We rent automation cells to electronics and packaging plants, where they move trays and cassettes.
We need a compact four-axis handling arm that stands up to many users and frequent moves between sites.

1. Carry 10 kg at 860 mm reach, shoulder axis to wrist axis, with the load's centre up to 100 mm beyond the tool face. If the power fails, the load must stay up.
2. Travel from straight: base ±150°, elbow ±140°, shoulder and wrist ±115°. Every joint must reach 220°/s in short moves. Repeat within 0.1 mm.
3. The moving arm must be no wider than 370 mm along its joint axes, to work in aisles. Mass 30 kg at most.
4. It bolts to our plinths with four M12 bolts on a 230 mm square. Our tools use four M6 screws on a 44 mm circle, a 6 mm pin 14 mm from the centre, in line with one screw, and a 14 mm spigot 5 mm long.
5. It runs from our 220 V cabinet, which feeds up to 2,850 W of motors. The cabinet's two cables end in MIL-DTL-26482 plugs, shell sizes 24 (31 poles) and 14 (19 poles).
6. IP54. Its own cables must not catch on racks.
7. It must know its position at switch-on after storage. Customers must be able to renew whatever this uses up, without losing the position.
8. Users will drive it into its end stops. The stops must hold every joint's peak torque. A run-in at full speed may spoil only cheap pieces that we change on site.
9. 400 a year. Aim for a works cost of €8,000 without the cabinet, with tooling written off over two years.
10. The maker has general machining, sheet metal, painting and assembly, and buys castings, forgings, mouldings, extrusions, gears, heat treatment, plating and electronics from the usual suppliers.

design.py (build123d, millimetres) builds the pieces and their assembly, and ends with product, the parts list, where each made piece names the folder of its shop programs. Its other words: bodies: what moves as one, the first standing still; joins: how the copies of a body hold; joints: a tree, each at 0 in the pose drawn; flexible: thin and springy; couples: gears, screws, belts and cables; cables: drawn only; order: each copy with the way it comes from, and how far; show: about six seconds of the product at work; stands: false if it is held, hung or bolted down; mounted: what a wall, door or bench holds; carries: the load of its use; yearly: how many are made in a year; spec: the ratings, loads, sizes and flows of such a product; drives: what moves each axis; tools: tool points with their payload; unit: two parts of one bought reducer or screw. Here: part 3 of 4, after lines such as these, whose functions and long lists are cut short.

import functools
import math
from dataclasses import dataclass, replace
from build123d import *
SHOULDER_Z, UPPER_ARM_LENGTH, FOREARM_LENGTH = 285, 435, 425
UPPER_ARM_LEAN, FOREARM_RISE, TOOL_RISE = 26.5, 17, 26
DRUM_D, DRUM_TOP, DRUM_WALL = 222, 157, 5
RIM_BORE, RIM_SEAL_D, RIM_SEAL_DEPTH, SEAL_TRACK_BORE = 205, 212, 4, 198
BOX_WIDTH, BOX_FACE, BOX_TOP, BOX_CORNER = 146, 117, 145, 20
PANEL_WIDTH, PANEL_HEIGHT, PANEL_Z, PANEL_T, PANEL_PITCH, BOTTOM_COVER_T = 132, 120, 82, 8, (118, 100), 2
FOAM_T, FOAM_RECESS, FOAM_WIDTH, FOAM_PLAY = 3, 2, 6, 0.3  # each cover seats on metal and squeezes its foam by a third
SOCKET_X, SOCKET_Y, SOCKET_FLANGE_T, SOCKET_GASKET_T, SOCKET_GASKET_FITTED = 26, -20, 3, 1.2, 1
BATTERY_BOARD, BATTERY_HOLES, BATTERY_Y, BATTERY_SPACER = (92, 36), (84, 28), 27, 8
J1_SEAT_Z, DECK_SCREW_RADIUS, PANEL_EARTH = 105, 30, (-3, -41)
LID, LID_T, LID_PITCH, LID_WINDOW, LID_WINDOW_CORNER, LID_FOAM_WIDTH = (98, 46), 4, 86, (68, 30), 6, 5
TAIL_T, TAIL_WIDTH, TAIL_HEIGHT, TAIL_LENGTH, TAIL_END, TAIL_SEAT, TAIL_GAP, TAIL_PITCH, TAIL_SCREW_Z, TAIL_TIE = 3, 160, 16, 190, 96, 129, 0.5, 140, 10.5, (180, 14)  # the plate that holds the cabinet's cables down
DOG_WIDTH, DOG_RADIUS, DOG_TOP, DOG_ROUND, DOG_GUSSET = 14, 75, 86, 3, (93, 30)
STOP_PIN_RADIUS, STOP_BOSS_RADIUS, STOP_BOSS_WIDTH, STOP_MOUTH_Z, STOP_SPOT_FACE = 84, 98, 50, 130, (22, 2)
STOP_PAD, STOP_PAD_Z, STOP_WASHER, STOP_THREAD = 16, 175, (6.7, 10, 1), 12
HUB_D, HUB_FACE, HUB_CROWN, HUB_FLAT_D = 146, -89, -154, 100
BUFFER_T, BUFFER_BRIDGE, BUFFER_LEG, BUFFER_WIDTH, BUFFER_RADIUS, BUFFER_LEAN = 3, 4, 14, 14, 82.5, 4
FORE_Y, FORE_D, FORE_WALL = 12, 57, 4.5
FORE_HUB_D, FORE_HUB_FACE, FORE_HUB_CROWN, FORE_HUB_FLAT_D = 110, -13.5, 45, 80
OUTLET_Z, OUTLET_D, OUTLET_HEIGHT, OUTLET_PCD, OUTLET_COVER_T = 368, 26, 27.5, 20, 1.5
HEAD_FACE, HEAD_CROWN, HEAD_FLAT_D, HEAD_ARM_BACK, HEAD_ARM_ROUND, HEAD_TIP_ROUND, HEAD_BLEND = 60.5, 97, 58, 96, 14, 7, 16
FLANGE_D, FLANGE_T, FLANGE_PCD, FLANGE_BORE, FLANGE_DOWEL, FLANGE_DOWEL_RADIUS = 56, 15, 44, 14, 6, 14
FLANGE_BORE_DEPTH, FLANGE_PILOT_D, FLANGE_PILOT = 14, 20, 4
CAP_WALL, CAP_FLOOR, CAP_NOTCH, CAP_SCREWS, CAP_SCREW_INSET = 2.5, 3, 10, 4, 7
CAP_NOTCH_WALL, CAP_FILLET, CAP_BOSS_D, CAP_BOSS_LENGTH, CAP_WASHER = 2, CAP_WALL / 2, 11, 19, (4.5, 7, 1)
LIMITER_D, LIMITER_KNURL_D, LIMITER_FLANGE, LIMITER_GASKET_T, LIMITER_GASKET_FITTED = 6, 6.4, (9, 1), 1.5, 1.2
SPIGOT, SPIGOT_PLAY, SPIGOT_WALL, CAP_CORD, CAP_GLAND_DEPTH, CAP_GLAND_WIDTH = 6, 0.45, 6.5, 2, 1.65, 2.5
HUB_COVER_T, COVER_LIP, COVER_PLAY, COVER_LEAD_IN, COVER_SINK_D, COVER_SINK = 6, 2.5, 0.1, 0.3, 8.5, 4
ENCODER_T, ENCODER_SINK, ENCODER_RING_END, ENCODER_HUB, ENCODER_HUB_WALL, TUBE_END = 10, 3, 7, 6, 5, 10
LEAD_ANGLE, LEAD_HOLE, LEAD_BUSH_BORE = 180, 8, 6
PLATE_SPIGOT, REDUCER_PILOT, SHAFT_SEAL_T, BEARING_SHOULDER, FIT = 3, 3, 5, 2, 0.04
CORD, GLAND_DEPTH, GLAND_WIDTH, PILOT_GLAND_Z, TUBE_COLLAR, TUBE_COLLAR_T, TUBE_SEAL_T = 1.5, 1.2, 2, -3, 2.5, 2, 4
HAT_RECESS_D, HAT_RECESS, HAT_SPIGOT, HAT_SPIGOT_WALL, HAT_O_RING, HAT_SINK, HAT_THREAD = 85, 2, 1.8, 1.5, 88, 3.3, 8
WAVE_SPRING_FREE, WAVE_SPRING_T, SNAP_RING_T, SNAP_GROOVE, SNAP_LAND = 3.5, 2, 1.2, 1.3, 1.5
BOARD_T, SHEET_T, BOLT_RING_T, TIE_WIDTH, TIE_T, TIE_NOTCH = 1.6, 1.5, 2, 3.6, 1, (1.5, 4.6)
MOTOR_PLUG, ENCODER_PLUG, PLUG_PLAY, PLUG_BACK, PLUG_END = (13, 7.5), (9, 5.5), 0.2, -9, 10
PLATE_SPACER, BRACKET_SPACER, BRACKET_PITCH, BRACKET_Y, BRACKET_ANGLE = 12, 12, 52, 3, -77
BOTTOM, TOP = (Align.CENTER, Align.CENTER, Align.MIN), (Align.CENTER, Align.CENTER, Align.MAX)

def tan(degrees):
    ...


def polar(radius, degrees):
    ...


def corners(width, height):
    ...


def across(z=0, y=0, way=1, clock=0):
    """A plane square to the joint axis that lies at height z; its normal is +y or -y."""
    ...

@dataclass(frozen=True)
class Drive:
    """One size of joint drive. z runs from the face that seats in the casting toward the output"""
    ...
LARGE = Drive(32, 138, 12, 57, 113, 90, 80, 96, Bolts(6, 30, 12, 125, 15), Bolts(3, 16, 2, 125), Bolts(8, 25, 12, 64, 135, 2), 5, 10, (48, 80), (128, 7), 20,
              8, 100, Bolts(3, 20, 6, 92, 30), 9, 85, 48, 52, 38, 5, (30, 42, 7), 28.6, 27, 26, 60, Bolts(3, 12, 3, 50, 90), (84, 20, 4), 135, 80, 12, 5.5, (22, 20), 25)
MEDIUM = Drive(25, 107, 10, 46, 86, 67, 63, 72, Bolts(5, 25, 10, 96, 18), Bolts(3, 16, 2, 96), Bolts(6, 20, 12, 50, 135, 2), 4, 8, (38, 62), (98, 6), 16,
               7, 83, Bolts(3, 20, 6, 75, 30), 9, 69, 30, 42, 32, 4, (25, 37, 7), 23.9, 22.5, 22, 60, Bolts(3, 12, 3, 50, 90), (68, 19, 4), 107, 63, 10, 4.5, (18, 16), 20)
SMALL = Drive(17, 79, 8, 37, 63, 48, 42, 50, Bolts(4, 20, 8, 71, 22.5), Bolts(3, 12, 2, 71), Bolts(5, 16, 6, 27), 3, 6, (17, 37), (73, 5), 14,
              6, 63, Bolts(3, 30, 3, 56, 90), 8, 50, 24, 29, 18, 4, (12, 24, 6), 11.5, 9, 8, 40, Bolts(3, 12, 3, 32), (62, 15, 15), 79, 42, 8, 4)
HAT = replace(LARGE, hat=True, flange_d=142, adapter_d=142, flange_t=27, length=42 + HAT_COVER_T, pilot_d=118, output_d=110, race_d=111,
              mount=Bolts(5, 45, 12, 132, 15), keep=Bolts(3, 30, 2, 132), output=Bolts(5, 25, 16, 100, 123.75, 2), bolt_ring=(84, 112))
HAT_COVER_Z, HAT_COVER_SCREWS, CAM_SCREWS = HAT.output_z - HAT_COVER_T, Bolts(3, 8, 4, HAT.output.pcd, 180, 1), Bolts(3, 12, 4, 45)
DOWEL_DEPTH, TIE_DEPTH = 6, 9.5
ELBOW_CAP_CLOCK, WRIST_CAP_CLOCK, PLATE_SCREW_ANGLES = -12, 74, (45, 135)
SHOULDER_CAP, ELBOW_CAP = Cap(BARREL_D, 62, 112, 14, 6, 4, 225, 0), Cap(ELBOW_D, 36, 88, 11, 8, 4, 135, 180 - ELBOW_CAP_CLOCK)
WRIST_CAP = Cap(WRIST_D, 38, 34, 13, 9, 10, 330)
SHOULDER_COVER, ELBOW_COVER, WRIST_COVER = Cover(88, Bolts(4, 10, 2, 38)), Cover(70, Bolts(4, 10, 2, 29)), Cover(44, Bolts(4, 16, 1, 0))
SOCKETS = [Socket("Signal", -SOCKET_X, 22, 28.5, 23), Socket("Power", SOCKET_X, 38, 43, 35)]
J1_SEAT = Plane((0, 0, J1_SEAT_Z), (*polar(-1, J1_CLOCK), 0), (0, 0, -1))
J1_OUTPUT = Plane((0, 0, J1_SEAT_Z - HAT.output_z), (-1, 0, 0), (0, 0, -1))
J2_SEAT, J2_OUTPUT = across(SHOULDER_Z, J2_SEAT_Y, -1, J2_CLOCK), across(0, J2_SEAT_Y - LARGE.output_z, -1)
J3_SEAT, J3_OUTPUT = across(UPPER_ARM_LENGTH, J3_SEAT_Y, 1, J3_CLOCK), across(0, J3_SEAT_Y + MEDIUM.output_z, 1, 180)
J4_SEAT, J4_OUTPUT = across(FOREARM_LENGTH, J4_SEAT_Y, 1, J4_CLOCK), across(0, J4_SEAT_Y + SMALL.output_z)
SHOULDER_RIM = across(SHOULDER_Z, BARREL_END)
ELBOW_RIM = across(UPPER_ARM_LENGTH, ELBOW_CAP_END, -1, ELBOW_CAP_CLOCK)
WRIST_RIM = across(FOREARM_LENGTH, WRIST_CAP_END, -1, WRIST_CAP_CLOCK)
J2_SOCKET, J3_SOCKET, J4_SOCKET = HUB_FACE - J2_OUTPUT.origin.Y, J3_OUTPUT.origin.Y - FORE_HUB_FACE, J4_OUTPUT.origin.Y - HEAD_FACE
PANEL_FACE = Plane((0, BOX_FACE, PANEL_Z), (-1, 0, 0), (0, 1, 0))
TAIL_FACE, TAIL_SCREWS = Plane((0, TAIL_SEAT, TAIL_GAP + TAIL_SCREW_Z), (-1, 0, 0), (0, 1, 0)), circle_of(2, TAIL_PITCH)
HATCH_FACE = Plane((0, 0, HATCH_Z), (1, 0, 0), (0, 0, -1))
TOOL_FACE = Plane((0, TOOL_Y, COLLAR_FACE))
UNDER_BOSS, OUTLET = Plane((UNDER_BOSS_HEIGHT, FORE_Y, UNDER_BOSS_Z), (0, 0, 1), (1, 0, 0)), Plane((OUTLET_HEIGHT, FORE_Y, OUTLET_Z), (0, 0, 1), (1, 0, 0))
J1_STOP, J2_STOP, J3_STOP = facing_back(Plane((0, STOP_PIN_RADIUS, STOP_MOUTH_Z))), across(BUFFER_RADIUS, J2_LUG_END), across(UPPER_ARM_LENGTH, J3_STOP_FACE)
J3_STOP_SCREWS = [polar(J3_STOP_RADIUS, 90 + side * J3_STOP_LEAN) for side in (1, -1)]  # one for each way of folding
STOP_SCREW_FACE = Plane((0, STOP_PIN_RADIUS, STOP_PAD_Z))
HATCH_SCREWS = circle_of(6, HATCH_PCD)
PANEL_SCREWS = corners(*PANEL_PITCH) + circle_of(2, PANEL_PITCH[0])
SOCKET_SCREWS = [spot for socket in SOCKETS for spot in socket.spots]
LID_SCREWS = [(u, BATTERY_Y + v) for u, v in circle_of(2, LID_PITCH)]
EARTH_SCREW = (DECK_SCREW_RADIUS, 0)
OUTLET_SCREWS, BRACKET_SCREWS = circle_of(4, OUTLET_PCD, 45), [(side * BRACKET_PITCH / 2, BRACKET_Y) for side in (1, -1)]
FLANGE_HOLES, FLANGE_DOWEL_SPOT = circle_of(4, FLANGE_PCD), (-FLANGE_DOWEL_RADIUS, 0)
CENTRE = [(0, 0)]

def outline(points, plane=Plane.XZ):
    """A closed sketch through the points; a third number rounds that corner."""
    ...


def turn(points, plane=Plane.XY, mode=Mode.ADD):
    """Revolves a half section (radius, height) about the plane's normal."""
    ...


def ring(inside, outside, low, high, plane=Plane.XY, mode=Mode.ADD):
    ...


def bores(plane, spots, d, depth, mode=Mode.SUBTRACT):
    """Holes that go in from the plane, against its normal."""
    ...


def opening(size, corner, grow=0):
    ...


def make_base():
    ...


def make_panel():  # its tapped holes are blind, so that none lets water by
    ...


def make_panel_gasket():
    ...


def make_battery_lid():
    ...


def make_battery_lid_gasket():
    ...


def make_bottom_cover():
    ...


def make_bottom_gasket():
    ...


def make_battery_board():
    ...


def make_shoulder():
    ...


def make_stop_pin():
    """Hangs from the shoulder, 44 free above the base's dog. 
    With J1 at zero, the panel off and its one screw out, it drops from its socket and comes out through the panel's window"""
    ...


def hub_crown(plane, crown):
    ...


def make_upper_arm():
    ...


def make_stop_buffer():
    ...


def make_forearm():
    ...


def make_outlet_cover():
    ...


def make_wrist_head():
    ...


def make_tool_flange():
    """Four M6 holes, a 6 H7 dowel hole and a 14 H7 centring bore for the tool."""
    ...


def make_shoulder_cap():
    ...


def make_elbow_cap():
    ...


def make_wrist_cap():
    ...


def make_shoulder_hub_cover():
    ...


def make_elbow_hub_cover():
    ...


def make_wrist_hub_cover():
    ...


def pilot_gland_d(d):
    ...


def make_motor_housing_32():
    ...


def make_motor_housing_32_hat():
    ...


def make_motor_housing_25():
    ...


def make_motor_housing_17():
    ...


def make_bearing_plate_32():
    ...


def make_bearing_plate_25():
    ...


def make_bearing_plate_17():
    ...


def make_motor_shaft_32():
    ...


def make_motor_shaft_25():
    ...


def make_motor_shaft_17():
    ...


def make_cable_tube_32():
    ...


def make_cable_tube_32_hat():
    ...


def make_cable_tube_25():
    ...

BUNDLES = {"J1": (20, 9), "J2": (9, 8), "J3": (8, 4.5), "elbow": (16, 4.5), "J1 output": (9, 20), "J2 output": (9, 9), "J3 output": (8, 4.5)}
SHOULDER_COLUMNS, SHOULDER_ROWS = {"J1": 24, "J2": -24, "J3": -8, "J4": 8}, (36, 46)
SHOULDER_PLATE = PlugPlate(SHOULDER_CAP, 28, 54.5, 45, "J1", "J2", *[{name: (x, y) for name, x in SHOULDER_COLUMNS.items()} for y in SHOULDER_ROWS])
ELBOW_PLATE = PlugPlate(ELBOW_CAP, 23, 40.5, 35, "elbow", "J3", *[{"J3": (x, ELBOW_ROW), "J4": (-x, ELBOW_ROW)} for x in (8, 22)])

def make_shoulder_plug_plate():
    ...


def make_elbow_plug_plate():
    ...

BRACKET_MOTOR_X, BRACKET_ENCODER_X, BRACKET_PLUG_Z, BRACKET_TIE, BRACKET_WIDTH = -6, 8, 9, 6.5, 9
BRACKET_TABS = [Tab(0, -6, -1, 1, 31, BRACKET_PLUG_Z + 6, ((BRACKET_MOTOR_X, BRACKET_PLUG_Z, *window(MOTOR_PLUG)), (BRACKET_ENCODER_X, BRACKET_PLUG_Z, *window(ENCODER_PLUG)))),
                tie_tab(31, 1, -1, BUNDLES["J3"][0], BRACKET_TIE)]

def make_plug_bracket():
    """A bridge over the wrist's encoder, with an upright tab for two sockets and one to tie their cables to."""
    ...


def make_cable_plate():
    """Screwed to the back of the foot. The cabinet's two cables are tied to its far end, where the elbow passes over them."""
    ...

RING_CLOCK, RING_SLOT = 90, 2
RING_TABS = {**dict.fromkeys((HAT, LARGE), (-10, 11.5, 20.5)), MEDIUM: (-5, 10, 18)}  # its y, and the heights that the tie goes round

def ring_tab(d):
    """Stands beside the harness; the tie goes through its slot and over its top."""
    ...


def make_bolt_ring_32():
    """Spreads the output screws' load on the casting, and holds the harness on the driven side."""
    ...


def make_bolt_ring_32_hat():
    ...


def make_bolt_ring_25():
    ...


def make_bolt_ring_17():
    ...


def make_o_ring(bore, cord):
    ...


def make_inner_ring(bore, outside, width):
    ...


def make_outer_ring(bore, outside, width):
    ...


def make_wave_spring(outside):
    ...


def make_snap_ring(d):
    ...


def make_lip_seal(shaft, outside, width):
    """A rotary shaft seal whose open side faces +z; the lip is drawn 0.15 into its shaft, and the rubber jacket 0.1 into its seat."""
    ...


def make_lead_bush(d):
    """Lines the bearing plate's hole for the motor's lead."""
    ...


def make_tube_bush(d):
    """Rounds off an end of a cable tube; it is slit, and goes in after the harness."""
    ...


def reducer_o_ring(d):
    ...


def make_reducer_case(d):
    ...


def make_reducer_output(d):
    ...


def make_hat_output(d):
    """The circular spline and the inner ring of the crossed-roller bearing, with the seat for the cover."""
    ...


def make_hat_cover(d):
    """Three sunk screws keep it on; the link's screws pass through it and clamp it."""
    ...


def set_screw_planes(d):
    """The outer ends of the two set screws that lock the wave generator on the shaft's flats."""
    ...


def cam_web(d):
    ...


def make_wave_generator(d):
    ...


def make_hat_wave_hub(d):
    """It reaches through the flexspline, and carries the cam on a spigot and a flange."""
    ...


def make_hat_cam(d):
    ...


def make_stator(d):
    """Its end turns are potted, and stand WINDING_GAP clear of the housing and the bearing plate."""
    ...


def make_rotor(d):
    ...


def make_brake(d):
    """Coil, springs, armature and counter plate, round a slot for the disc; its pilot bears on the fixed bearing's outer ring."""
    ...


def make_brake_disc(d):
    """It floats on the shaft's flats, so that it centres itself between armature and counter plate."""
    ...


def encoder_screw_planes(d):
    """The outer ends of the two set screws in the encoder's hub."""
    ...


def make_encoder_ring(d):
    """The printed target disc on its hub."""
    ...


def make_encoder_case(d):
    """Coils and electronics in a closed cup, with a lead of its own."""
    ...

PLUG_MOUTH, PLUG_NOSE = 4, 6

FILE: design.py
def make_plug(wide, high):
    with BuildPart() as plug:
        with Locations((0, 0, PLUG_MOUTH)):
            Box(wide, high, PLUG_END - PLUG_MOUTH, align=BOTTOM)
            Box(wide - 2, high - 2, PLUG_NOSE, align=TOP)
        with Locations((2, high / 2 - 1, PLUG_MOUTH)):  # key
            Box(1.5, 1, PLUG_NOSE, align=TOP)
    return plug.part


def make_board_plug(wide, deep, high):
    """A keyed side-entry socket on a board, with its plug pushed home from -y."""
    with BuildPart() as plug:
        Box(wide, deep, high, align=BOTTOM)
        with Locations((0, -deep / 2, high)):
            Box(wide / 3, deep / 2, 1, mode=Mode.SUBTRACT)
    return plug.part


# The board's plugs point down, so that their leads stay out of the stop pin's way.
SOCKET_BACK, LUG_TAIL, BOARD_PLUG_Y = 20, 14, 10
BATTERY_PLUG, BATTERY_PLUGS = (10.8, 7.2, 4.3), {name: (x, BOARD_PLUG_Y) for name, x in (("J1", 10.5), ("J2", -27), ("J3", -14.5), ("J4", -2))}
SIGNAL_PLUG, SIGNAL_PLUG_AT = (17, 7.2, 4.3), (27, BOARD_PLUG_Y)


def make_panel_socket(socket):
    r, face = socket.d / 2, SOCKET_FLANGE_T
    with BuildPart() as shell:
        extrude(opening((socket.flange, socket.flange), 3), face)
        turn([(0, -SOCKET_BACK), (r, -SOCKET_BACK), (r, face + 11), (r - 0.5, face + 11.5), (r - 1.5, face + 11.5), (r - 1.5, face + 2), (0, face + 2)])
        with Locations((0, r - 1.5, face + 2)):
            Box(2, 2, 9, align=BOTTOM)
        with Locations((0, 0, face + 2)):
            with GridLocations(r / 3.5, r / 3.5, 4, 4):
                Cylinder(0.6, 7, align=BOTTOM)
        bores(Plane.XY.offset(face), corners(socket.pitch, socket.pitch), 3.2, face)
    return shell.part


def make_cable_tie(bundle, t=SHEET_T, head_beside=False):
    """Drawn tight round a tab of thickness t and the bundle that lies on its +y side. Its head lies behind the tab, or beside the bundle where a wall is close behind."""
    wide, high = BUNDLES[bundle]
    with BuildPart() as tie:
        half, back, top = wide / 2 + TIE_T, -t - TIE_T, high + TIE_T
        extrude(outline([(-half, back, TIE_T), (half, back, TIE_T), (half, top, 1.5 + TIE_T), (-half, top, 1.5 + TIE_T)], Plane.XY), TIE_WIDTH / 2, both=True)
        with Locations(Pos(wide / 2, high / 2 + 0.5) * Rot(0, 0, 90) if head_beside else Pos(0, -t)):
            Box(5, 4.5, TIE_WIDTH, align=(Align.CENTER, Align.MAX, Align.CENTER))
        extrude(outline([(-wide / 2, -t), (wide / 2, -t), (wide / 2, high, 1.5), (-wide / 2, high, 1.5)], Plane.XY), TIE_WIDTH / 2, both=True, mode=Mode.SUBTRACT)
    return tie.part


def make_socket_gasket(socket):
    with BuildPart() as gasket:
        extrude(opening((socket.flange, socket.flange), 3), SOCKET_GASKET_T)
        bores(Plane.XY.offset(SOCKET_GASKET_T), CENTRE, socket.d + 0.5, SOCKET_GASKET_T)
        bores(Plane.XY.offset(SOCKET_GASKET_T), corners(socket.pitch, socket.pitch), 3.2, SOCKET_GASKET_T)
    return gasket.part


def make_earth_lug():
    with BuildPart() as terminal:
        ring(0, 8, 0, 1)
        with Locations((0, LUG_TAIL / 2, 0)):
            Box(4, LUG_TAIL, 1, align=BOTTOM)
        with Locations((0, LUG_TAIL - 3, 0)):
            Box(4, 6, 4, align=BOTTOM)
        bores(Plane.XY.offset(1), CENTRE, 4.3, 1)
    return terminal.part


# ================================================================ Where everything sits, and the order of assembly
UPPER_ARM = Pos(0, 0, SHOULDER_Z) * Rot(0, -UPPER_ARM_LEAN, 0)
FOREARM = Pos((UPPER_ARM * Pos(0, 0, UPPER_ARM_LENGTH)).position) * Rot(0, 90 - FOREARM_RISE, 0)
WRIST_HEAD = Pos((FOREARM * Pos(0, 0, FOREARM_LENGTH)).position) * Rot(0, 90 - TOOL_RISE, 0)
LINKS = {"base": Location(), "shoulder": Location(), "upper arm": UPPER_ARM, "forearm": FOREARM, "wrist head": WRIST_HEAD}
PLACES, BODIES, JOINS, FLIP = {}, {name: [] for name in LINKS}, [], Rot(180, 0, 0)


def on(link, plane):
    return LINKS[link] * Location(plane)


def point(frame, *at):
    return (frame * Pos(*at)).position


def axis_of(frame, way=1):
    return (point(frame, 0, 0, way) - frame.position).normalized()


def place(piece, body, frame, spots=CENTRE, z=0):
    """Adds copies of a piece to a body, and gives their names."""
    names = []
    for x, y in spots:
        PLACES.setdefault(piece, []).append(frame * Pos(x, y, z))
        names.append(f"{piece}-{len(PLACES[piece])}")
    BODIES.setdefault(body, []).extend(names)
    return names


def screws(m, length, body, frame, spots, z=0):
    # Those of the drives and links get thread-locking adhesive, which is listed as no join; none goes on the screws of plastic pieces, covers or earth lugs
    return place(f"Screw M{m}x{length}", body, frame, spots, z)


def button_screws(m, length, body, frame, spots, z=0):
    return place(f"Button screw M{m}x{length}", body, frame, spots, z)


def step(copies, frame, way=1, travel=40):
    """The copies come along the frame's z, from that side."""
    return {"put": copies, "from": list(axis_of(frame, way)), "travel": travel}


def join(how, first, second):
    JOINS.extend([copy, second[0], how] for copy in first)


@dataclass
class Joint:
    name: str
    drive: Drive
    carrier: str  # the link that holds the motor
    driven: str  # the link on the reducer's output
    seat: Location
    output: Location

    @property
    def rear(self):
        return self.seat * Pos(0, 0, self.drive.brake_back) * FLIP

    @property
    def lane(self):
        """On the web, with x along the harness that leaves the joint."""
        return self.output * Pos(0, 0, self.drive.web) * Rot(0, 0, RING_CLOCK)


J1 = Joint("J1", HAT, "shoulder", "base", on("shoulder", J1_SEAT), on("base", J1_OUTPUT))
J2 = Joint("J2", LARGE, "shoulder", "upper arm", on("shoulder", J2_SEAT), on("upper arm", J2_OUTPUT))
J3 = Joint("J3", MEDIUM, "upper arm", "forearm", on("upper arm", J3_SEAT), on("forearm", J3_OUTPUT))
J4 = Joint("J4", SMALL, "forearm", "wrist head", on("forearm", J4_SEAT), on("wrist head", J4_OUTPUT))

def build_drive(j):
    """Builds a drive on the bench and bolts it into its link."""
    d, n, at, fixed, spin = j.drive, j.drive.size, j.seat, j.carrier, f"{j.name} rotor"
    out, rear, far = j.output * Pos(0, 0, -d.output_z), j.rear, d.output_z - d.brake_back + 40
    housing, stator = place(f"Motor housing {d.name}", fixed, at), place(f"Stator {n}", fixed, at)
    shaft, rotor = place(f"Motor shaft {n}", spin, at), place(f"Rotor {n}", spin, at)
    seats = (d.bearing_front - d.bearing[2], d.bearing_rear)  # the front bearing floats against the wave spring, the rear one is fixed
    inner = [place(f"Bearing {n} inner ring", spin, at, z=z) for z in seats]
    outer = [place(f"Bearing {n} outer ring", fixed, at, z=z) for z in seats]
    seal, plate = place(f"Shaft seal {n}", fixed, at, z=d.recess - SHAFT_SEAL_T), place(f"Bearing plate {n}", fixed, at)
    j.stator, j.rotor, j.wave, j.spline = stator, rotor, place(f"Wave generator {d.name}", spin, at), place(f"Reducer output {d.name}", j.driven, out)
    hub = place(f"Wave generator hub {d.name}", spin, at) if d.hat else j.wave
    bush = place(f"Lead bush {n}", fixed, at, [polar(d.lead_radius, -LEAD_ANGLE)], d.plate_front)
    clip = place(f"Snap ring {n}", spin, at, z=d.bearing_rear - SNAP_RING_T)
    # Stator and rotor are bonded with a retaining compound for 180 C.
    for how, first, second in (("glue", stator, housing), ("glue", rotor, shaft), ("press", inner[0] + inner[1], shaft), ("press", seal, housing), ("press", bush, plate), ("snap", clip, shaft)):
        join(how, first, second)

    def set_screws(planes):
        return [step(place("Set screw M3x5", spin, at * Location(plane)), at * Location(plane), 1, 20) for plane in planes]

    def with_tube(name, parts):
        """The cable tube is first pressed into the last of the parts, while a sleeve can back it from inside."""
        j.tube, o_ring = place(f"Cable tube {d.name}", j.driven, out), place(f"Tube O-ring {n}", j.driven, j.output, z=-TUBE_COLLAR_T - GLAND_DEPTH / 2)
        join("press", j.tube, parts[-1:])
        return [{"group": f"{j.name} {name}", "steps": [{"put": parts}, step(o_ring, at), step(j.tube, at, 1, far)]}, step([f"@{j.name} {name}"], at, 1, far)]

    def reducer():
        unit = place(f"Reducer case {d.name}", fixed, at) + j.spline
        return with_tube("reducer", unit) if d.tube and not d.hat else [step(unit, at, 1, 60)]

    def close_hat():
        """A cam enters a flexspline only by its mouth, and a hat's faces away from the motor; so the cam follows the unit, and the cover closes it."""
        cam, keep = CAM_SCREWS, HAT_COVER_SCREWS
        return [step(j.wave, at), step(screws(cam.m, cam.length, spin, at, cam.spots, cam_web(d)), at),
                step(place(f"Reducer cover O-ring {d.name}", j.driven, out, z=HAT_COVER_Z - GLAND_DEPTH / 2), at),
                *with_tube("reducer cover", place(f"Reducer cover {d.name}", j.driven, out)), step(screws(keep.m, keep.length, j.driven, j.output, keep.spots, -HAT_SINK), at)]

    steps = [
        {"put": housing}, step(stator, at, -1, 70), step(place(f"Wave spring {n}", fixed, at, z=d.bearing_front), at, -1, 80),
        {"group": f"{j.name} shaft", "steps": [{"put": shaft}, step(rotor, at, -1, 100), step(inner[0] + outer[0], at, 1, 50)]}, step([f"@{j.name} shaft"], at, -1, 100),
        {"group": f"{j.name} plate", "steps": [{"put": plate}, step(bush, at)]}, step([f"@{j.name} plate"], at, -1, 60),
        step(inner[1] + outer[1], at, -1, 60), step(clip, at, -1, 50), step(place(f"Brake {n}", fixed, at) + place(f"Brake disc {n}", spin, at), at, -1, 50),
        step(screws(d.tie.m, d.tie.length, fixed, at * FLIP, [(x, -y) for x, y in d.tie.spots], d.brake[2] - d.brake_front), at, -1, 60),
        step(seal, at), step(place(f"Reducer O-ring {d.name}", fixed, at, z=d.adapter_t + GLAND_DEPTH / 2), at), step(hub, at), *set_screws(set_screw_planes(d)),
        *([step(tube_seal := place(f"Tube seal {n}", spin, at, z=d.tube_seal_z), at)] if d.tube else []),  # both seals open toward the grease
        *reducer(),
        step(screws(d.keep.m, d.keep.length, fixed, at, d.keep.spots, d.flange_z - d.keep_sink), at, 1, 60),
        *(close_hat() if d.hat else []),
        step(place(f"Encoder ring {n}", spin, at), rear), *set_screws(encoder_screw_planes(d)), step(place(f"Encoder case {n}", fixed, rear), rear),
        step(screws(d.encoder.m, d.encoder.length, fixed, rear, d.encoder.spots, ENCODER_T - ENCODER_SINK), rear),
        step(place(f"Pilot O-ring {n}", fixed, at, z=PILOT_GLAND_Z), at, -1, far),
    ]
    if d.tube:
        join("press", tube_seal, hub)
        join("glue", hub, shaft)  # a low-strength sealing compound keeps the grease out of the hollow shaft
    pin = place(f"Dowel {d.mount_dowel_d}x12", fixed, at, [d.mount_dowel], -DOWEL_DEPTH - 0.5)
    join("press", pin, CASTINGS[fixed])
    return [step(pin, at), {"group": f"{j.name} drive", "steps": steps}, step([f"@{j.name} drive"], at, 1, far),
            step(screws(d.mount.m, d.mount.length, fixed, at, d.mount.spots, d.flange_z), at, 1, 70)]


def fit_output_dowel(j):
    dowel = place(f"Dowel {j.drive.dowel}x12", j.driven, j.output, [j.drive.output_dowel], -DOWEL_DEPTH)
    join("press", dowel, CASTINGS[j.driven])
    return step(dowel, j.output, -1)


def bolt_output(j):
    d = j.drive
    j.bolt_ring = place(f"Bolt ring {d.name}", j.driven, j.lane)
    return [step(j.bolt_ring, j.output, 1, 60), step(screws(d.output.m, d.output.length, j.driven, j.output, d.output.spots, d.web + BOLT_RING_T), j.output, 1, 70)]


def fit_lip_seal(j, socket):
    seal = place(f"Joint seal {j.drive.size}", j.driven, j.output * FLIP, z=socket - j.drive.lip_seal[1])
    join("press", seal, CASTINGS[j.driven])
    return step(seal, j.output, -1)


def fit_tie(bundle, link, frame, tab, holder):
    """Round the notches of a tab whose inner side the bundle lies on, or its outer side where the bundle runs along a joint's axis or the wrist's brake."""
    outside = bundle in ("J2", "J3")
    y = tab.y if outside else tab.y - tab.way * tab.t
    tie = place(f"Cable tie {bundle}", link, frame * Pos(tab.x, y, tab.z(tab.cuts[0][1])) * Rot(0, 0, 0 if (tab.way > 0) == outside else 180))
    join("tie", tie, holder)
    return {"put": tie, "in_place": "tied"}


def draw_harness(j):
    """Once the harness is through a joint, it gets a bush at each end of the tube, and is tied to the bolt ring."""
    d, tab, (y, low, high) = j.drive, ring_tab(j.drive), RING_TABS[j.drive]
    ends = [j.lane * Rot(0, 0, 180), j.lane * Pos(0, 0, d.brake_back - TUBE_END - d.output_z - d.web) * FLIP * Rot(0, 0, 180)]
    bushes = [place(f"Tube bush {d.size}", j.driven, end) for end in ends]
    tie = place(f"Cable tie {j.name} output", j.driven, j.lane * Pos(tab.x, y, (low + high) / 2) * Rot(0, 90, 0))
    join("press", bushes[0] + bushes[1], j.tube)
    join("tie", tie, j.bolt_ring)
    return [*[step(bush, end, 1, 30) for bush, end in zip(bushes, ends)], {"put": tie, "in_place": "tied"}]


def fit_sockets(link, frame, holder, pairs):
    """Gives the step that snaps the harness's sockets into their sheet, which is screwed down by then, and the one that pushes the plugs home."""
    sockets = [copy for kind, at in pairs for copy in place(f"{kind} socket", link, at)]
    plugs = [copy for kind, at in pairs for copy in place(f"{kind} plug", link, at)]
    join("snap", sockets, holder)
    return step(sockets, frame, -1, 20), step(plugs, frame, 1, 20)


def fit_plug_plate(name, link, at, plate):
    """Gives the steps for the coming bundle, done while the barrel is still empty and open at both ends, and those for the going one, done from the cap's side."""
    sheet, (axis_tab, far_tab) = place(name, link, at), plate.tabs
    pairs = [(kind, at * Pos(*spot)) for kind, spots in (("Motor", plate.motor_plugs), ("Encoder", plate.encoder_plugs)) for spot in spots.values()]
    sockets, plugs = fit_sockets(link, at, sheet, pairs)
    return ([step(sheet, at, 1, 70), step(screws(4, 10, link, at, plate.screws, SHEET_T), at), sockets, fit_tie(plate.coming, link, at, far_tab, sheet)],
            [plugs, fit_tie(plate.going, link, at, axis_tab, sheet)])


def fit_plug_bracket():
    link, sheet = J4.carrier, place("Plug bracket", J4.carrier, BRACKET)
    sockets, plugs = fit_sockets(link, WRIST_PLUGS["Motor"], sheet, WRIST_PLUGS.items())
    return [step(place("Bracket spacer", link, BRACKET, BRACKET_SCREWS, -BRACKET_SPACER), BRACKET), step(sheet, BRACKET),
            step(screws(3, 5, link, BRACKET, BRACKET_SCREWS, SHEET_T), BRACKET), sockets, fit_tie("J3", link, BRACKET, BRACKET_TABS[1], sheet), plugs]


def fit_stop_pin():
    at, top = on("shoulder", J1_STOP), on("shoulder", STOP_SCREW_FACE)
    pin = place("Stop pin", "shoulder", at)
    sleeve = pressed("Base stop sleeve", "shoulder", at, pin, STOP_MOUTH_Z - DOG_TOP)
    return [step(pin, at, 1, 70), step(sleeve, at), step(place("Sealing washer M6", "shoulder", top), top, 1, 20), step(button_screws(6, 16, "shoulder", top, CENTRE, STOP_WASHER[2]), top, 1, 25)]


def fit_earth(name, link, length=10):
    at = EARTHS[name]
    return [step(place("Earth lug", link, at), at, 1, 60), step(screws(4, length, link, at, CENTRE, 1), at, 1, 60)]


def barrel_earth(link, rim, cap, swing):
    """A link's earth lug; swing turns its tail from the way toward the axis."""
    return on(link, rim) * Pos(*cap.earth, SPIGOT) * Rot(0, 0, cap.earth_angle + 90 + swing)


def fit_cap(name, link, rim, cap):
    """Each screw pulls a brass limiter down on the casting. Its flange holds the cap by a gasket, which seals it to the plastic, and a sealing washer closes its bore."""
    at, floor = on(link, rim), SPIGOT + CAP_FLOOR
    shell, limiters, top = place(name, link, at), place("Compression limiter", link, at, cap.spots, SPIGOT), floor + LIMITER_GASKET_FITTED + LIMITER_FLANGE[1]
    join("press", limiters, shell)
    bench = [{"put": shell}, step(place("Limiter gasket", link, at, cap.spots, floor), at, 1, 80), step(limiters, at, 1, 80)]
    return [step(place(f"{name} O-ring", link, at, z=SPIGOT / 2), at), {"group": name.lower(), "steps": bench}, step([f"@{name.lower()}"], at, 1, 60),
            step(place("Sealing washer M4", link, at, cap.spots, top), at, 1, 80), step(screws(4, 16, link, at, cap.spots, top + CAP_WASHER[2]), at, 1, 80)]


def fit_posts(name, j, cover):
    return step(place(name, j.driven, j.output, cover.screws.spots, j.drive.web), j.output, 1, 60)


def fit_hub_cover(name, j, plane, crown, cover):
    at, s = j.output * Pos(0, 0, hub_crown(plane, crown)), cover.screws
    disc, o_ring = place(name, j.driven, at), place(f"{name} O-ring", j.driven, at, z=GLAND_DEPTH / 2 - HUB_COVER_T)
    return [step(o_ring, at), step(disc, at), step(place("Sealing washer M4", j.driven, at, s.spots, -COVER_SINK), at),
            step(button_screws(s.m, s.length, j.driven, at, s.spots, CAP_WASHER[2] - COVER_SINK), at, 1, 60)]


def pressed(piece, link, at, into, z=0):
    copy = place(piece, link, at, z=z)
    join("press", copy, into)
    return copy


CASTINGS = {link: place(link.capitalize(), link, frame) for link, frame in LINKS.items()}
PANEL, HATCH, TAIL, TOOL, UP = Location(PANEL_FACE), Location(HATCH_FACE), Location(TAIL_FACE), on("wrist head", TOOL_FACE), Location()
BATTERY = PANEL * Pos(0, BATTERY_Y, 0) * Rot(0, 180, 0)
SHOULDER_PLUGS = on("shoulder", SHOULDER_RIM) * Pos(0, 0, SPIGOT + PLATE_SPACER) * Rot(0, 0, SHOULDER_CAP.plate_angle)
ELBOW_PLUGS = on("upper arm", ELBOW_RIM) * Pos(0, 0, SPIGOT) * Rot(0, 0, ELBOW_CAP.plate_angle)
BRACKET = J4.rear * Rot(0, 0, BRACKET_ANGLE) * Pos(0, 0, BRACKET_SPACER)
WRIST_PLUGS = {kind: BRACKET * Pos(x, BRACKET_TABS[0].y + SHEET_T, BRACKET_PLUG_Z) * Rot(90, 0, 0) for kind, x in (("Motor", BRACKET_MOTOR_X), ("Encoder", BRACKET_ENCODER_X))}
EARTHS = {"base": J1.output * Pos(*EARTH_SCREW, HAT.web), "panel": PANEL * Pos(*PANEL_EARTH) * Rot(0, 180, 0), "shoulder": barrel_earth("shoulder", SHOULDER_RIM, SHOULDER_CAP, 0),
          "upper arm": barrel_earth("upper arm", ELBOW_RIM, ELBOW_CAP, 0), "forearm": barrel_earth("forearm", WRIST_RIM, WRIST_CAP, 75)}
BUFFER, ELBOW_STOP, OUTLET_FACE, FILM = on("upper arm", J2_STOP), on("upper arm", J3_STOP), on("forearm", OUTLET), on("upper arm", across(0, HUB_CROWN, -1))
base_seal = pressed("Base seal", "base", UP, CASTINGS["base"], DRUM_TOP - RIM_SEAL_DEPTH)
tool_dowel = pressed(f"Dowel {FLANGE_DOWEL}x12", "wrist head", TOOL * Pos(*FLANGE_DOWEL_SPOT), CASTINGS["wrist head"], -7)
stop_screws = screws(8, 20, "upper arm", ELBOW_STOP, J3_STOP_SCREWS)
elbow_sleeves = [copy for screw, spot in zip(stop_screws, J3_STOP_SCREWS) for copy in pressed("Elbow stop sleeve", "upper arm", ELBOW_STOP * Pos(*spot), [screw])]
buffer, film = place("Stop buffer", "upper arm", BUFFER), place("Hub film", "upper arm", FILM)
battery_board = place("Battery board", "base", PANEL, [(0, BATTERY_Y)], -BATTERY_SPACER - BOARD_T)  # its cells face the lid
board_plugs = place("Battery plug", "base", BATTERY, BATTERY_PLUGS.values(), BATTERY_SPACER + BOARD_T) + place("Signal plug", "base", BATTERY, [SIGNAL_PLUG_AT], BATTERY_SPACER + BOARD_T)
join("solder", board_plugs, battery_board)
join("glue", film, ["Shoulder hub cover-1"])
plate_spacers = [copy for spot, angle in zip(SHOULDER_PLATE.screws, PLATE_SCREW_ANGLES) for copy in place("Plate spacer", "shoulder", SHOULDER_PLUGS * Pos(*spot, -PLATE_SPACER) * Rot(0, 0, angle))]
shoulder_sockets, shoulder_plugs = fit_plug_plate("Shoulder plug plate", "shoulder", SHOULDER_PLUGS, SHOULDER_PLATE)
elbow_sockets, elbow_plugs = fit_plug_plate("Elbow plug plate", "upper arm", ELBOW_PLUGS, ELBOW_PLATE)

# The harness is in three ready-made lengths. Each is drawn through its joint; the first two have their sockets snapped into the next plate and are tied to it while the next drive is still out, the last goes to the bracket on the J4 drive;
ORDER = [
    {"put": CASTINGS["base"]}, step(base_seal, UP), fit_output_dowel(J1),
    {"group": "shoulder", "steps": [{"put": CASTINGS["shoulder"]}, *build_drive(J1), *fit_stop_pin()]}, step(["@shoulder"], UP, 1, 140), *bolt_output(J1),
    {"group": "panel", "steps": [
        {"put": place("Panel", "base", PANEL)},
        *[step(place(f"{s.name} {part}", "base", PANEL, [(s.x, SOCKET_Y)], PANEL_T + z), PANEL) for s in SOCKETS for part, z in (("socket gasket", 0), ("socket", SOCKET_GASKET_FITTED))],
        step(screws(3, 8, "base", PANEL, SOCKET_SCREWS, PANEL_T + SOCKET_GASKET_FITTED + SOCKET_FLANGE_T), PANEL), *fit_earth("panel", "base", 5),
        step(place("Board spacer", "base", BATTERY, corners(*BATTERY_HOLES)), BATTERY),
        {"group": "battery", "steps": [{"put": battery_board}, step(board_plugs, BATTERY)]}, step(["@battery"], BATTERY),
        step(screws(3, 5, "base", BATTERY, corners(*BATTERY_HOLES), BATTERY_SPACER + BOARD_T), BATTERY)]},
    step(place("Panel gasket", "base", PANEL, z=-FOAM_RECESS), PANEL), step(["@panel"], PANEL, 1, 60), step(screws(4, 16, "base", PANEL, PANEL_SCREWS, PANEL_T), PANEL),
    *draw_harness(J1), *fit_earth("base", "base"), step(plate_spacers, SHOULDER_PLUGS), *shoulder_sockets, *build_drive(J2),
    {"group": "upper arm", "steps": [{"put": CASTINGS["upper arm"]}, fit_output_dowel(J2), fit_lip_seal(J2, J2_SOCKET), fit_posts("Shoulder cover post", J2, SHOULDER_COVER), step(buffer, BUFFER),
                                     step(button_screws(4, 10, "upper arm", BUFFER, CENTRE, BUFFER_BRIDGE), BUFFER), step(stop_screws, ELBOW_STOP), step(elbow_sleeves, ELBOW_STOP)]},
    step(["@upper arm"], J2.output, 1, 80), *bolt_output(J2), *draw_harness(J2), *shoulder_plugs, *elbow_sockets, *build_drive(J3),
    {"group": "forearm", "steps": [{"put": CASTINGS["forearm"]}, fit_output_dowel(J3), fit_lip_seal(J3, J3_SOCKET), fit_posts("Elbow cover post", J3, ELBOW_COVER),
                                   step(place("Outlet O-ring", "forearm", OUTLET_FACE, z=-GLAND_DEPTH / 2), OUTLET_FACE),
                                   step(place("Outlet cover", "forearm", OUTLET_FACE), OUTLET_FACE), step(button_screws(3, 6, "forearm", OUTLET_FACE, OUTLET_SCREWS, OUTLET_COVER_T), OUTLET_FACE)]},
    step(["@forearm"], J3.output, 1, 60), *bolt_output(J3), *draw_harness(J3), *elbow_plugs, *build_drive(J4),
    {"group": "wrist head", "steps": [{"put": CASTINGS["wrist head"]}, fit_output_dowel(J4), fit_lip_seal(J4, J4_SOCKET), step(tool_dowel, TOOL), step(place("Tool flange", "wrist head", TOOL), TOOL),
                                      step(screws(8, 20, "wrist head", TOOL, CENTRE, FLANGE_T - FLANGE_BORE_DEPTH), TOOL)]},
    step(["@wrist head"], J4.output, 1, 80), *bolt_output(J4), *fit_plug_bracket(),
    *[action for link in ("shoulder", "upper arm", "forearm") for action in fit_earth(link, link)],
    step(place("Battery lid gasket", "base", PANEL, [(0, BATTERY_Y)], PANEL_T - FOAM_RECESS), PANEL), step(place("Battery lid", "base", PANEL, [(0, BATTERY_Y)], PANEL_T), PANEL),
    step(screws(3, 8, "base", PANEL, LID_SCREWS, PANEL_T + LID_T), PANEL),
    step(place("Cable plate", "base", Pos(0, TAIL_SEAT, TAIL_GAP)), TAIL), step(screws(4, 10, "base", TAIL, TAIL_SCREWS, TAIL_T), TAIL),
    step(place("Bottom gasket", "base", HATCH, z=-FOAM_RECESS), HATCH), step(place("Bottom cover", "base", HATCH), HATCH), step(button_screws(4, 10, "base", HATCH, HATCH_SCREWS, BOTTOM_COVER_T), HATCH),
    *fit_cap("Shoulder cap", "shoulder", SHOULDER_RIM, SHOULDER_CAP), *fit_cap("Elbow cap", "upper arm", ELBOW_RIM, ELBOW_CAP), *fit_cap("Wrist cap", "forearm", WRIST_RIM, WRIST_CAP),
    *fit_hub_cover("Shoulder hub cover", J2, J2_OUTPUT, HUB_CROWN, SHOULDER_COVER), step(film, FILM),  # the white film lies over the cover's seam and screws
    *fit_hub_cover("Elbow hub cover", J3, J3_OUTPUT, FORE_HUB_CROWN, ELBOW_COVER), *fit_hub_cover("Wrist hub cover", J4, J4_OUTPUT, HEAD_CROWN, WRIST_COVER),
]


# ================================================================ Harness
# No cable has a jacket: each is loose, fine-stranded, thin-wall ETFE cores for 600 V in a braided screen and a greased sleeve. Between the two ties of a joint
# the cores have about 250 mm in which to twist; half a turn lengthens the outermost, at radius 7, by 0.4 %, and they are laid in with 2 % of slack.
POWER_D = {"J1": 5.5, "J2": 5.5, "J3": 4.5, "J4": 4.5}  # 4 x 0.75 mm2 or 4 x 0.5 mm2, and 3 x 0.2 mm2
SIGNAL_D, TRUNK_D, WIRE_D, EARTH_D, BEND = 3.5, 4.5, 2, 2.5, 3
SOCKET_TAIL, SOCKET_Z = BOX_FACE + PANEL_T + SOCKET_GASKET_FITTED - SOCKET_BACK, PANEL_Z + SOCKET_Y
LOOP_X, LOOP_Y, LOOP_Z = 39, (82, 91), 24  # the service loop in the base: its far end, its upper and lower run, and the height of the lower
ORANGE, GREEN, YELLOW = "orange rubber", "green rubber", "yellow rubber"


def cable(d, finish, stops):
    """A cable along straight runs through (body, point), with a bend of BEND diameters at each corner."""
    ways = [(b - a).normalized() for (_, a), (_, b) in zip(stops, stops[1:])]
    through = [[stops[0][0], list(stops[0][1]), list(ways[0])]]
    for (body, corner), before, after in zip(stops[1:], ways, ways[1:]):
        reach = max(BEND * d * tan(before.get_angle(after) / 2), 1)
        through += [[body, list(corner - before * reach), list(before)], [body, list(corner + after * reach), list(after)]]
    return {"d": d, "finish": finish, "through": through + [[stops[-1][0], list(stops[-1][1]), list(ways[-1])]]}


def via(link, frame, *points):
    return [(link, point(frame, *p)) for p in points]


def fan_out(link, at, plate, d, start, lead, spot):
    """Along a plug plate's inward tab, through its tie, and in an S to the back of a socket."""
    tie, radius = SHEET_T - plate.tie, BEND * d
    ease = radius * math.tan(math.acos(1 - math.dist(start, spot) / (2 * radius)) / 2)
    return via(link, at, (*start, tie - lead), (*start, tie + TIE_WIDTH / 2 + ease), (*spot, PLUG_BACK - ease), (*spot, PLUG_BACK))


def loop(link, at, d, spot, start):
    """From a plug, round inside the cap, to head back past the plate at start."""
    top = PLUG_END + BEND * d + 0.2
    return via(link, at, (*spot, PLUG_END), (*spot, top), (*start, top))


def from_board(spot, size):
    """Out of a plug on the battery board, downward."""
    return [point(BATTERY, spot[0], spot[1] - size[1] / 2 - run, BATTERY_SPACER + BOARD_T + 0.6 * size[2]) for run in (0, 9)]


def service_loop(lane, x, inset=0):
    """From the power socket across the base and back under itself to x; it lets the panel come 80 out."""
    (upper, lower), far, high, low = [y + lane for y in LOOP_Y], LOOP_X - inset, SOCKET_Z - inset, LOOP_Z + inset
    return [(lane - SOCKET_X, SOCKET_TAIL, high), (lane - SOCKET_X, upper, high), (far, upper, high - 3), (far, lower, low), (x, lower, low)]


def base_cable(name, power):
    """From the power socket or the battery board, through J1, to the shoulder's plug plate."""
    column = SHOULDER_COLUMNS[name]
    side, outer, d = math.copysign(1, column), abs(column) > 10, POWER_D[name] if power else SIGNAL_D
    z, tie = point(J1.lane, 0, 0, 17.75 if power else 13.25).Z, ring_tab(HAT).x
    if power:
        x, (u, v) = side * (7.25 if outer else 2.25), (side * 5.6, -1.2) if outer else (side * 2.25, -5)
        stops = via("base", UP, *service_loop(-x, x - 4))
    else:
        x = side * (5.25 if outer else 1.75)
        u, v = x, 3.6
        stops = via("base", UP, *from_board(BATTERY_PLUGS[name], BATTERY_PLUG), (1.1 * x + 3, 99, 76), (1.1 * x, 99, LOOP_Z + 6))
    stops += via("base", UP, (x, tie + 8, z), (u, v, z - (4.5 - 3.5 * outer) * power)) + via("shoulder", UP, (u, v, 228 - 2.5 * outer if power else 220.5), (x, 26, 231.5 - outer if power else 226))
    rest = SHOULDER_PLATE.edge - (SIGNAL_D + 2.75 if power else SIGNAL_D / 2)
    spot = (SHOULDER_PLATE.motor_plugs if power else SHOULDER_PLATE.encoder_plugs)[name]
    return cable(d, ORANGE if power else GREEN, stops + fan_out("shoulder", SHOULDER_PLUGS, SHOULDER_PLATE, d, (x, rest), 5.5, spot))


def upper_arm_cable(name, power):
    """From the shoulder's plug plate, through J2 and up the arm, to the elbow's."""
    side, d = math.copysign(1, SHOULDER_COLUMNS[name]), POWER_D[name] if power else SIGNAL_D
    plugs, sockets = [(plate.motor_plugs if power else plate.encoder_plugs)[name] for plate in (SHOULDER_PLATE, ELBOW_PLATE)]
    stops = loop("shoulder", SHOULDER_PLUGS, d if power else 6.5, plugs, (side * 2.25, 1.75 if power else -2.25))
    stops += via("shoulder", SHOULDER_PLUGS, (side * 2.25, 1.75 if power else -2.25, -10))
    tie, y, height = ring_tab(LARGE).x, RING_TABS[LARGE][0] + 4.5 - side * 2.25, 17.5 if power else 13.4
    stops += via("upper arm", J2.lane, (-2.25 if power else 2, -1 - side * 2.25, height), (tie - 6, y, height), (tie + 7, y, height), (62, y, height - 8.5))
    x, rest = -side * (2.25 if power else 6.25), ELBOW_PLATE.edge - d / 2
    lead = 4.5 + BEND * d
    stops += via("upper arm", ELBOW_PLUGS, (x, 290, -39 if power else -45), (x, 110, SHEET_T - ELBOW_PLATE.tie - lead))
    return cable(d, ORANGE if power else GREEN, stops + fan_out("upper arm", ELBOW_PLUGS, ELBOW_PLATE, d, (x, rest), lead, sockets))


def forearm_cable(power):
    """From the elbow's plug plate, through J3 and along the forearm, to the wrist's plug bracket."""
    d, kind, x = (POWER_D["J4"], "Motor", 1.75) if power else (SIGNAL_D, "Encoder", -2.25)
    stops = loop("upper arm", ELBOW_PLUGS, d, (ELBOW_PLATE.motor_plugs if power else ELBOW_PLATE.encoder_plugs)["J4"], (x, 0)) + via("upper arm", ELBOW_PLUGS, (x, 0, -10))
    y, height = RING_TABS[MEDIUM][0] + 2.25, 15.75 if power else 11.75
    stops += via("forearm", J3.lane, (-x, y, height), (ring_tab(MEDIUM).x + 20, y, height))
    rise = BRACKET_TABS[1].y + 2.25
    corner = (FOREARM.inverse() * BRACKET * Pos(-x, rise, 0)).position
    stops += via("forearm", FOREARM, (corner.X, FORE_Y + 2 * power - 1, 160), (corner.X, FORE_Y - 3, corner.Z))
    stops += via("forearm", BRACKET, (-x, rise + 0.6, BRACKET_PLUG_Z)) + via("forearm", WRIST_PLUGS[kind], (0, 0, PLUG_BACK - 4), (0, 0, PLUG_BACK))
    return cable(d, ORANGE if power else GREEN, stops)


def local(frame, at):
    return (frame.inverse() * Pos(at)).position


def stator_lead(j, lane):
    """From the winding, through the bearing plate and the brake's channel, out to a lane that clears the encoder."""
    d = j.drive
    stops = [(d.lead_radius, d.brake_back - d.stator_front + d.stator_length)] + ([(d.lead_radius, 3.5 - d.brake[1]), (lane, -1)] if lane > d.lead_radius else [])
    return via(j.carrier, j.rear, *[(*polar(r, LEAD_ANGLE), z) for r, z in stops])


def drive_leads(j, motor, brake, encoder, earth):
    """The stator's, the brake's and the link's earth lead end in the joint's motor plug, the encoder's in its own."""
    return [cable(j.drive.lead_d, "black rubber", motor), cable(WIRE_D, "grey rubber", brake), cable(SIGNAL_D, GREEN, encoder)] + ([cable(WIRE_D, YELLOW, earth)] if earth else [])


def from_lug(link):
    return via(link, EARTHS[link], (0, LUG_TAIL, 2), (0, LUG_TAIL + 6.5, 2))


def barrel_leads(j, at, plate):
    """Past the plug plate and round inside the cap; those of J1 first climb the neck, beside the shoulder's drive."""
    d, link, (x, y) = j.drive, j.carrier, plate.motor_plugs[j.name]
    lane, side = max(d.lead_radius, (d.encoder_d + d.lead_d) / 2 + 1), math.copysign(1, x)
    motor, brake = stator_lead(j, lane), via(link, j.rear, (*polar(lane - 1, LEAD_ANGLE - side * 14), 0))
    encoder = via(link, j.rear, *[(*polar(d.encoder_d / 2 + out, LEAD_ANGLE + side * 12), ENCODER_T / 2) for out in (0, BEND * SIGNAL_D + 0.5)])
    for stops, size, spot, beside in ((motor, d.lead_d, (x, y), (47, 12)), (brake, d.lead_d, (x - side * 4.2, y + 1.3), (42, 8)), (encoder, SIGNAL_D, plate.encoder_plugs[j.name], (54, 21))):
        if j is J1:
            stops += via(link, UP, (stops[-1][1].X, stops[-1][1].Y, 222)) + via(link, at, (*beside, -32))
        stops += loop(link, at, size, spot, tuple(local(at, stops[-1][1]))[:2])[::-1]
    earth = None if j is J1 else from_lug(link) + loop(link, at, WIRE_D, (x - side * 4.2, y - 1.3), tuple(local(at, from_lug(link)[-1][1]))[:2])[::-1]
    return drive_leads(j, motor, brake, encoder, earth)


def wrist_leads():
    """They stay within the brake's outline, so that the wired drive passes its seat."""
    link, plug, level = J4.carrier, WRIST_PLUGS["Motor"], BRACKET_PLUG_Z
    corner = local(BRACKET, point(plug, 0, 0, PLUG_END + BEND * SMALL.lead_d + 0.2))
    motor = stator_lead(J4, math.hypot(corner.X, corner.Y)) + via(link, BRACKET, corner) + via(link, plug, (0, 0, PLUG_END))
    brake = via(link, BRACKET, (-11.5, -23.5, -BRACKET_SPACER), (-11.5, -23.5, level)) + via(link, plug, (-4.2, 0, PLUG_END))
    low = ENCODER_T / 2 - BRACKET_SPACER
    encoder = via(link, BRACKET, (*polar(SMALL.encoder_d / 2, -20), low), (22, -21, low - 6), (11, -27, level)) + via(link, WRIST_PLUGS["Encoder"], (0, 0, PLUG_END))
    earth = from_lug(link) + via(link, BRACKET, (-24, 13, level - 2)) + via(link, plug, (-4.2, 0, PLUG_BACK - 9), (-4.2, 0, PLUG_BACK))
    return drive_leads(J4, motor, brake, encoder, earth)


def base_wires():
    """The lead from the battery board to the signal socket, and the earth wires from the power socket to the base and the panel."""
    back, z = SOCKET_TAIL, SOCKET_Z
    base_lug, panel_lug = point(EARTHS["base"], 0, LUG_TAIL, 2), point(EARTHS["panel"], 0, LUG_TAIL, 2)
    return [cable(TRUNK_D, GREEN, via("base", UP, *from_board(SIGNAL_PLUG_AT, SIGNAL_PLUG), (SOCKET_X, back - 21, z), (SOCKET_X, back, z))),
            cable(EARTH_D, YELLOW, via("base", UP, *service_loop(-3, -22, 10), (-22, 55, 29), (-20, 35, 30), (base_lug.X, base_lug.Y + 7, base_lug.Z), base_lug)),
            cable(EARTH_D, YELLOW, via("base", UP, panel_lug, (panel_lug.X, panel_lug.Y, z + 10), (-17, back - 9, z + 10), (-SOCKET_X - 4, back - 9, z + 10), (-SOCKET_X - 4, back, z + 10)))]

def harness():
    return [*[base_cable(name, power) for name in SHOULDER_COLUMNS for power in (True, False)],
            *[upper_arm_cable(name, power) for name in ELBOW_PLATE.motor_plugs for power in (True, False)], forearm_cable(True), forearm_cable(False),
            *barrel_leads(J1, SHOULDER_PLUGS, SHOULDER_PLATE), *barrel_leads(J2, SHOULDER_PLUGS, SHOULDER_PLATE), *barrel_leads(J3, ELBOW_PLUGS, ELBOW_PLATE), *wrist_leads(), *base_wires()]


def placed(name, piece):
    return [at * piece for at in PLACES[name]]


if __name__ == "__main__":
    assembly = Compound(children=[
        *placed("Base", make_base()),  # Base
        *placed("Shoulder", make_shoulder()),  # Shoulder
        *placed("Upper arm", make_upper_arm()),  # Upper arm
        *placed("Forearm", make_forearm()),  # Forearm
        *placed("Wrist head", make_wrist_head()),  # Wrist head
        *placed("Tool flange", make_tool_flange()),  # Tool flange
        *placed("Shoulder cap", make_shoulder_cap()),  # Shoulder cap
        *placed("Elbow cap", make_elbow_cap()),  # Elbow cap
        *placed("Wrist cap", make_wrist_cap()),  # Wrist cap
        *placed("Shoulder hub cover", make_shoulder_hub_cover()),  # Shoulder hub cover
        *placed("Elbow hub cover", make_elbow_hub_cover()),  # Elbow hub cover
        *placed("Wrist hub cover", make_wrist_hub_cover()),  # Wrist hub cover
        *placed("Panel", make_panel()),  # Panel
        *placed("Panel gasket", make_panel_gasket()),  # Panel gasket
        *placed("Battery lid", make_battery_lid()),  # Battery lid
        *placed("Battery lid gasket", make_battery_lid_gasket()),  # Battery lid gasket
        *placed("Cable plate", make_cable_plate()),  # Cable plate
        *placed("Bottom cover", make_bottom_cover()),  # Bottom cover
        *placed("Bottom gasket", make_bottom_gasket()),  # Bottom gasket
        *placed("Battery board", make_battery_board()),  # Battery board
        *placed("Plug bracket", make_plug_bracket()),  # Plug bracket
        *placed("Shoulder plug plate", make_shoulder_plug_plate()),  # Shoulder plug plate
        *placed("Elbow plug plate", make_elbow_plug_plate()),  # Elbow plug plate
        *placed("Stop pin", make_stop_pin()),  # Stop pin
        *placed("Stop buffer", make_stop_buffer()),  # Stop buffer
        *placed("Outlet cover", make_outlet_cover()),  # Outlet cover
        *placed("Motor housing 32", make_motor_housing_32()),  # Motor housing 32
        *placed("Bearing plate 32", make_bearing_plate_32()),  # Bearing plate 32
        *placed("Motor shaft 32", make_motor_shaft_32()),  # Motor shaft 32
        *placed("Bolt ring 32", make_bolt_ring_32()),  # Bolt ring 32
        *placed("Cable tube 32", make_cable_tube_32()),  # Cable tube 32
        *placed("Reducer case 32", make_reducer_case(LARGE)),  # Reducer case 32
        *placed("Reducer output 32", make_reducer_output(LARGE)),  # Reducer output 32
        *placed("Wave generator 32", make_wave_generator(LARGE)),  # Wave generator 32
        *placed("Stator 32", make_stator(LARGE)),  # Stator 32
        *placed("Rotor 32", make_rotor(LARGE)),  # Rotor 32
        *placed("Brake 32", make_brake(LARGE)),  # Brake 32
        *placed("Brake disc 32", make_brake_disc(LARGE)),  # Brake disc 32
        *placed("Encoder ring 32", make_encoder_ring(LARGE)),  # Encoder ring 32
        *placed("Encoder case 32", make_encoder_case(LARGE)),  # Encoder case 32
        *placed("Snap ring 32", make_snap_ring(LARGE)),  # Snap ring 32
        *placed("Lead bush 32", make_lead_bush(LARGE)),  # Lead bush 32
        *placed("Bearing 32 inner ring", make_inner_ring(*LARGE.bearing)),  # Bearing 32 inner ring
        *placed("Bearing 32 outer ring", make_outer_ring(*LARGE.bearing)),  # Bearing 32 outer ring
        *placed("Wave spring 32", make_wave_spring(LARGE.bearing[1])),  # Wave spring 32
        *placed("Shaft seal 32", make_lip_seal(LARGE.bearing[0], LARGE.bearing[0] + 10, SHAFT_SEAL_T)),  # Shaft seal 32
        *placed("Joint seal 32", make_lip_seal(LARGE.nose_d, *LARGE.lip_seal)),  # Joint seal 32
        *placed("Tube seal 32", make_lip_seal(LARGE.track_d, LARGE.track_d + 8, TUBE_SEAL_T)),  # Tube seal 32
        *placed("Reducer O-ring 32", make_o_ring(reducer_o_ring(LARGE), CORD)),  # Reducer O-ring 32
        *placed("Pilot O-ring 32", make_o_ring(int(pilot_gland_d(LARGE)), CORD)),  # Pilot O-ring 32
        *placed("Tube O-ring 32", make_o_ring(LARGE.track_d, CORD)),  # Tube O-ring 32
        *placed("Tube bush 32", make_tube_bush(LARGE)),  # Tube bush 32
        *placed("Motor housing 32 hat", make_motor_housing_32_hat()),  # Motor housing 32 hat
        *placed("Bolt ring 32 hat", make_bolt_ring_32_hat()),  # Bolt ring 32 hat
        *placed("Cable tube 32 hat", make_cable_tube_32_hat()),  # Cable tube 32 hat
        *placed("Reducer case 32 hat", make_reducer_case(HAT)),  # Reducer case 32 hat
        *placed("Reducer output 32 hat", make_hat_output(HAT)),  # Reducer output 32 hat
        *placed("Reducer cover 32 hat", make_hat_cover(HAT)),  # Reducer cover 32 hat
        *placed("Reducer cover O-ring 32 hat", make_o_ring(HAT_O_RING, CORD)),  # Reducer cover O-ring 32 hat
        *placed("Wave generator 32 hat", make_hat_cam(HAT)),  # Wave generator 32 hat
        *placed("Wave generator hub 32 hat", make_hat_wave_hub(HAT)),  # Wave generator hub 32 hat
        *placed("Reducer O-ring 32 hat", make_o_ring(reducer_o_ring(HAT), CORD)),  # Reducer O-ring 32 hat
        *placed("Motor housing 25", make_motor_housing_25()),  # Motor housing 25
        *placed("Bearing plate 25", make_bearing_plate_25()),  # Bearing plate 25
        *placed("Motor shaft 25", make_motor_shaft_25()),  # Motor shaft 25
        *placed("Bolt ring 25", make_bolt_ring_25()),  # Bolt ring 25
        *placed("Cable tube 25", make_cable_tube_25()),  # Cable tube 25
        *placed("Reducer case 25", make_reducer_case(MEDIUM)),  # Reducer case 25
        *placed("Reducer output 25", make_reducer_output(MEDIUM)),  # Reducer output 25
        *placed("Wave generator 25", make_wave_generator(MEDIUM)),  # Wave generator 25
        *placed("Stator 25", make_stator(MEDIUM)),  # Stator 25
        *placed("Rotor 25", make_rotor(MEDIUM)),  # Rotor 25
        *placed("Brake 25", make_brake(MEDIUM)),  # Brake 25
        *placed("Brake disc 25", make_brake_disc(MEDIUM)),  # Brake disc 25
        *placed("Encoder ring 25", make_encoder_ring(MEDIUM)),  # Encoder ring 25
        *placed("Encoder case 25", make_encoder_case(MEDIUM)),  # Encoder case 25
        *placed("Snap ring 25", make_snap_ring(MEDIUM)),  # Snap ring 25
        *placed("Lead bush 25", make_lead_bush(MEDIUM)),  # Lead bush 25
        *placed("Bearing 25 inner ring", make_inner_ring(*MEDIUM.bearing)),  # Bearing 25 inner ring
        *placed("Bearing 25 outer ring", make_outer_ring(*MEDIUM.bearing)),  # Bearing 25 outer ring
        *placed("Wave spring 25", make_wave_spring(MEDIUM.bearing[1])),  # Wave spring 25
        *placed("Shaft seal 25", make_lip_seal(MEDIUM.bearing[0], MEDIUM.bearing[0] + 10, SHAFT_SEAL_T)),  # Shaft seal 25
        *placed("Joint seal 25", make_lip_seal(MEDIUM.nose_d, *MEDIUM.lip_seal)),  # Joint seal 25
        *placed("Tube seal 25", make_lip_seal(MEDIUM.track_d, MEDIUM.track_d + 8, TUBE_SEAL_T)),  # Tube seal 25
        *placed("Reducer O-ring 25", make_o_ring(reducer_o_ring(MEDIUM), CORD)),  # Reducer O-ring 25
        *placed("Pilot O-ring 25", make_o_ring(int(pilot_gland_d(MEDIUM)), CORD)),  # Pilot O-ring 25
        *placed("Tube O-ring 25", make_o_ring(MEDIUM.track_d, CORD)),  # Tube O-ring 25
        *placed("Tube bush 25", make_tube_bush(MEDIUM)),  # Tube bush 25
        *placed("Motor housing 17", make_motor_housing_17()),  # Motor housing 17
        *placed("Bearing plate 17", make_bearing_plate_17()),  # Bearing plate 17
        *placed("Motor shaft 17", make_motor_shaft_17()),  # Motor shaft 17
        *placed("Bolt ring 17", make_bolt_ring_17()),  # Bolt ring 17
        *placed("Reducer case 17", make_reducer_case(SMALL)),  # Reducer case 17
        *placed("Reducer output 17", make_reducer_output(SMALL)),  # Reducer output 17
        *placed("Wave generator 17", make_wave_generator(SMALL)),  # Wave generator 17
        *placed("Stator 17", make_stator(SMALL)),  # Stator 17
        *placed("Rotor 17", make_rotor(SMALL)),  # Rotor 17
        *placed("Brake 17", make_brake(SMALL)),  # Brake 17
        *placed("Brake disc 17", make_brake_disc(SMALL)),  # Brake disc 17
        *placed("Encoder ring 17", make_encoder_ring(SMALL)),  # Encoder ring 17
        *placed("Encoder case 17", make_encoder_case(SMALL)),  # Encoder case 17
        *placed("Snap ring 17", make_snap_ring(SMALL)),  # Snap ring 17
        *placed("Lead bush 17", make_lead_bush(SMALL)),  # Lead bush 17
        *placed("Bearing 17 inner ring", make_inner_ring(*SMALL.bearing)),  # Bearing 17 inner ring
        *placed("Bearing 17 outer ring", make_outer_ring(*SMALL.bearing)),  # Bearing 17 outer ring
        *placed("Wave spring 17", make_wave_spring(SMALL.bearing[1])),  # Wave spring 17
        *placed("Shaft seal 17", make_lip_seal(SMALL.bearing[0], SMALL.bearing[0] + 10, SHAFT_SEAL_T)),  # Shaft seal 17
        *placed("Joint seal 17", make_lip_seal(SMALL.nose_d, *SMALL.lip_seal)),  # Joint seal 17
        *placed("Reducer O-ring 17", make_o_ring(reducer_o_ring(SMALL), CORD)),  # Reducer O-ring 17
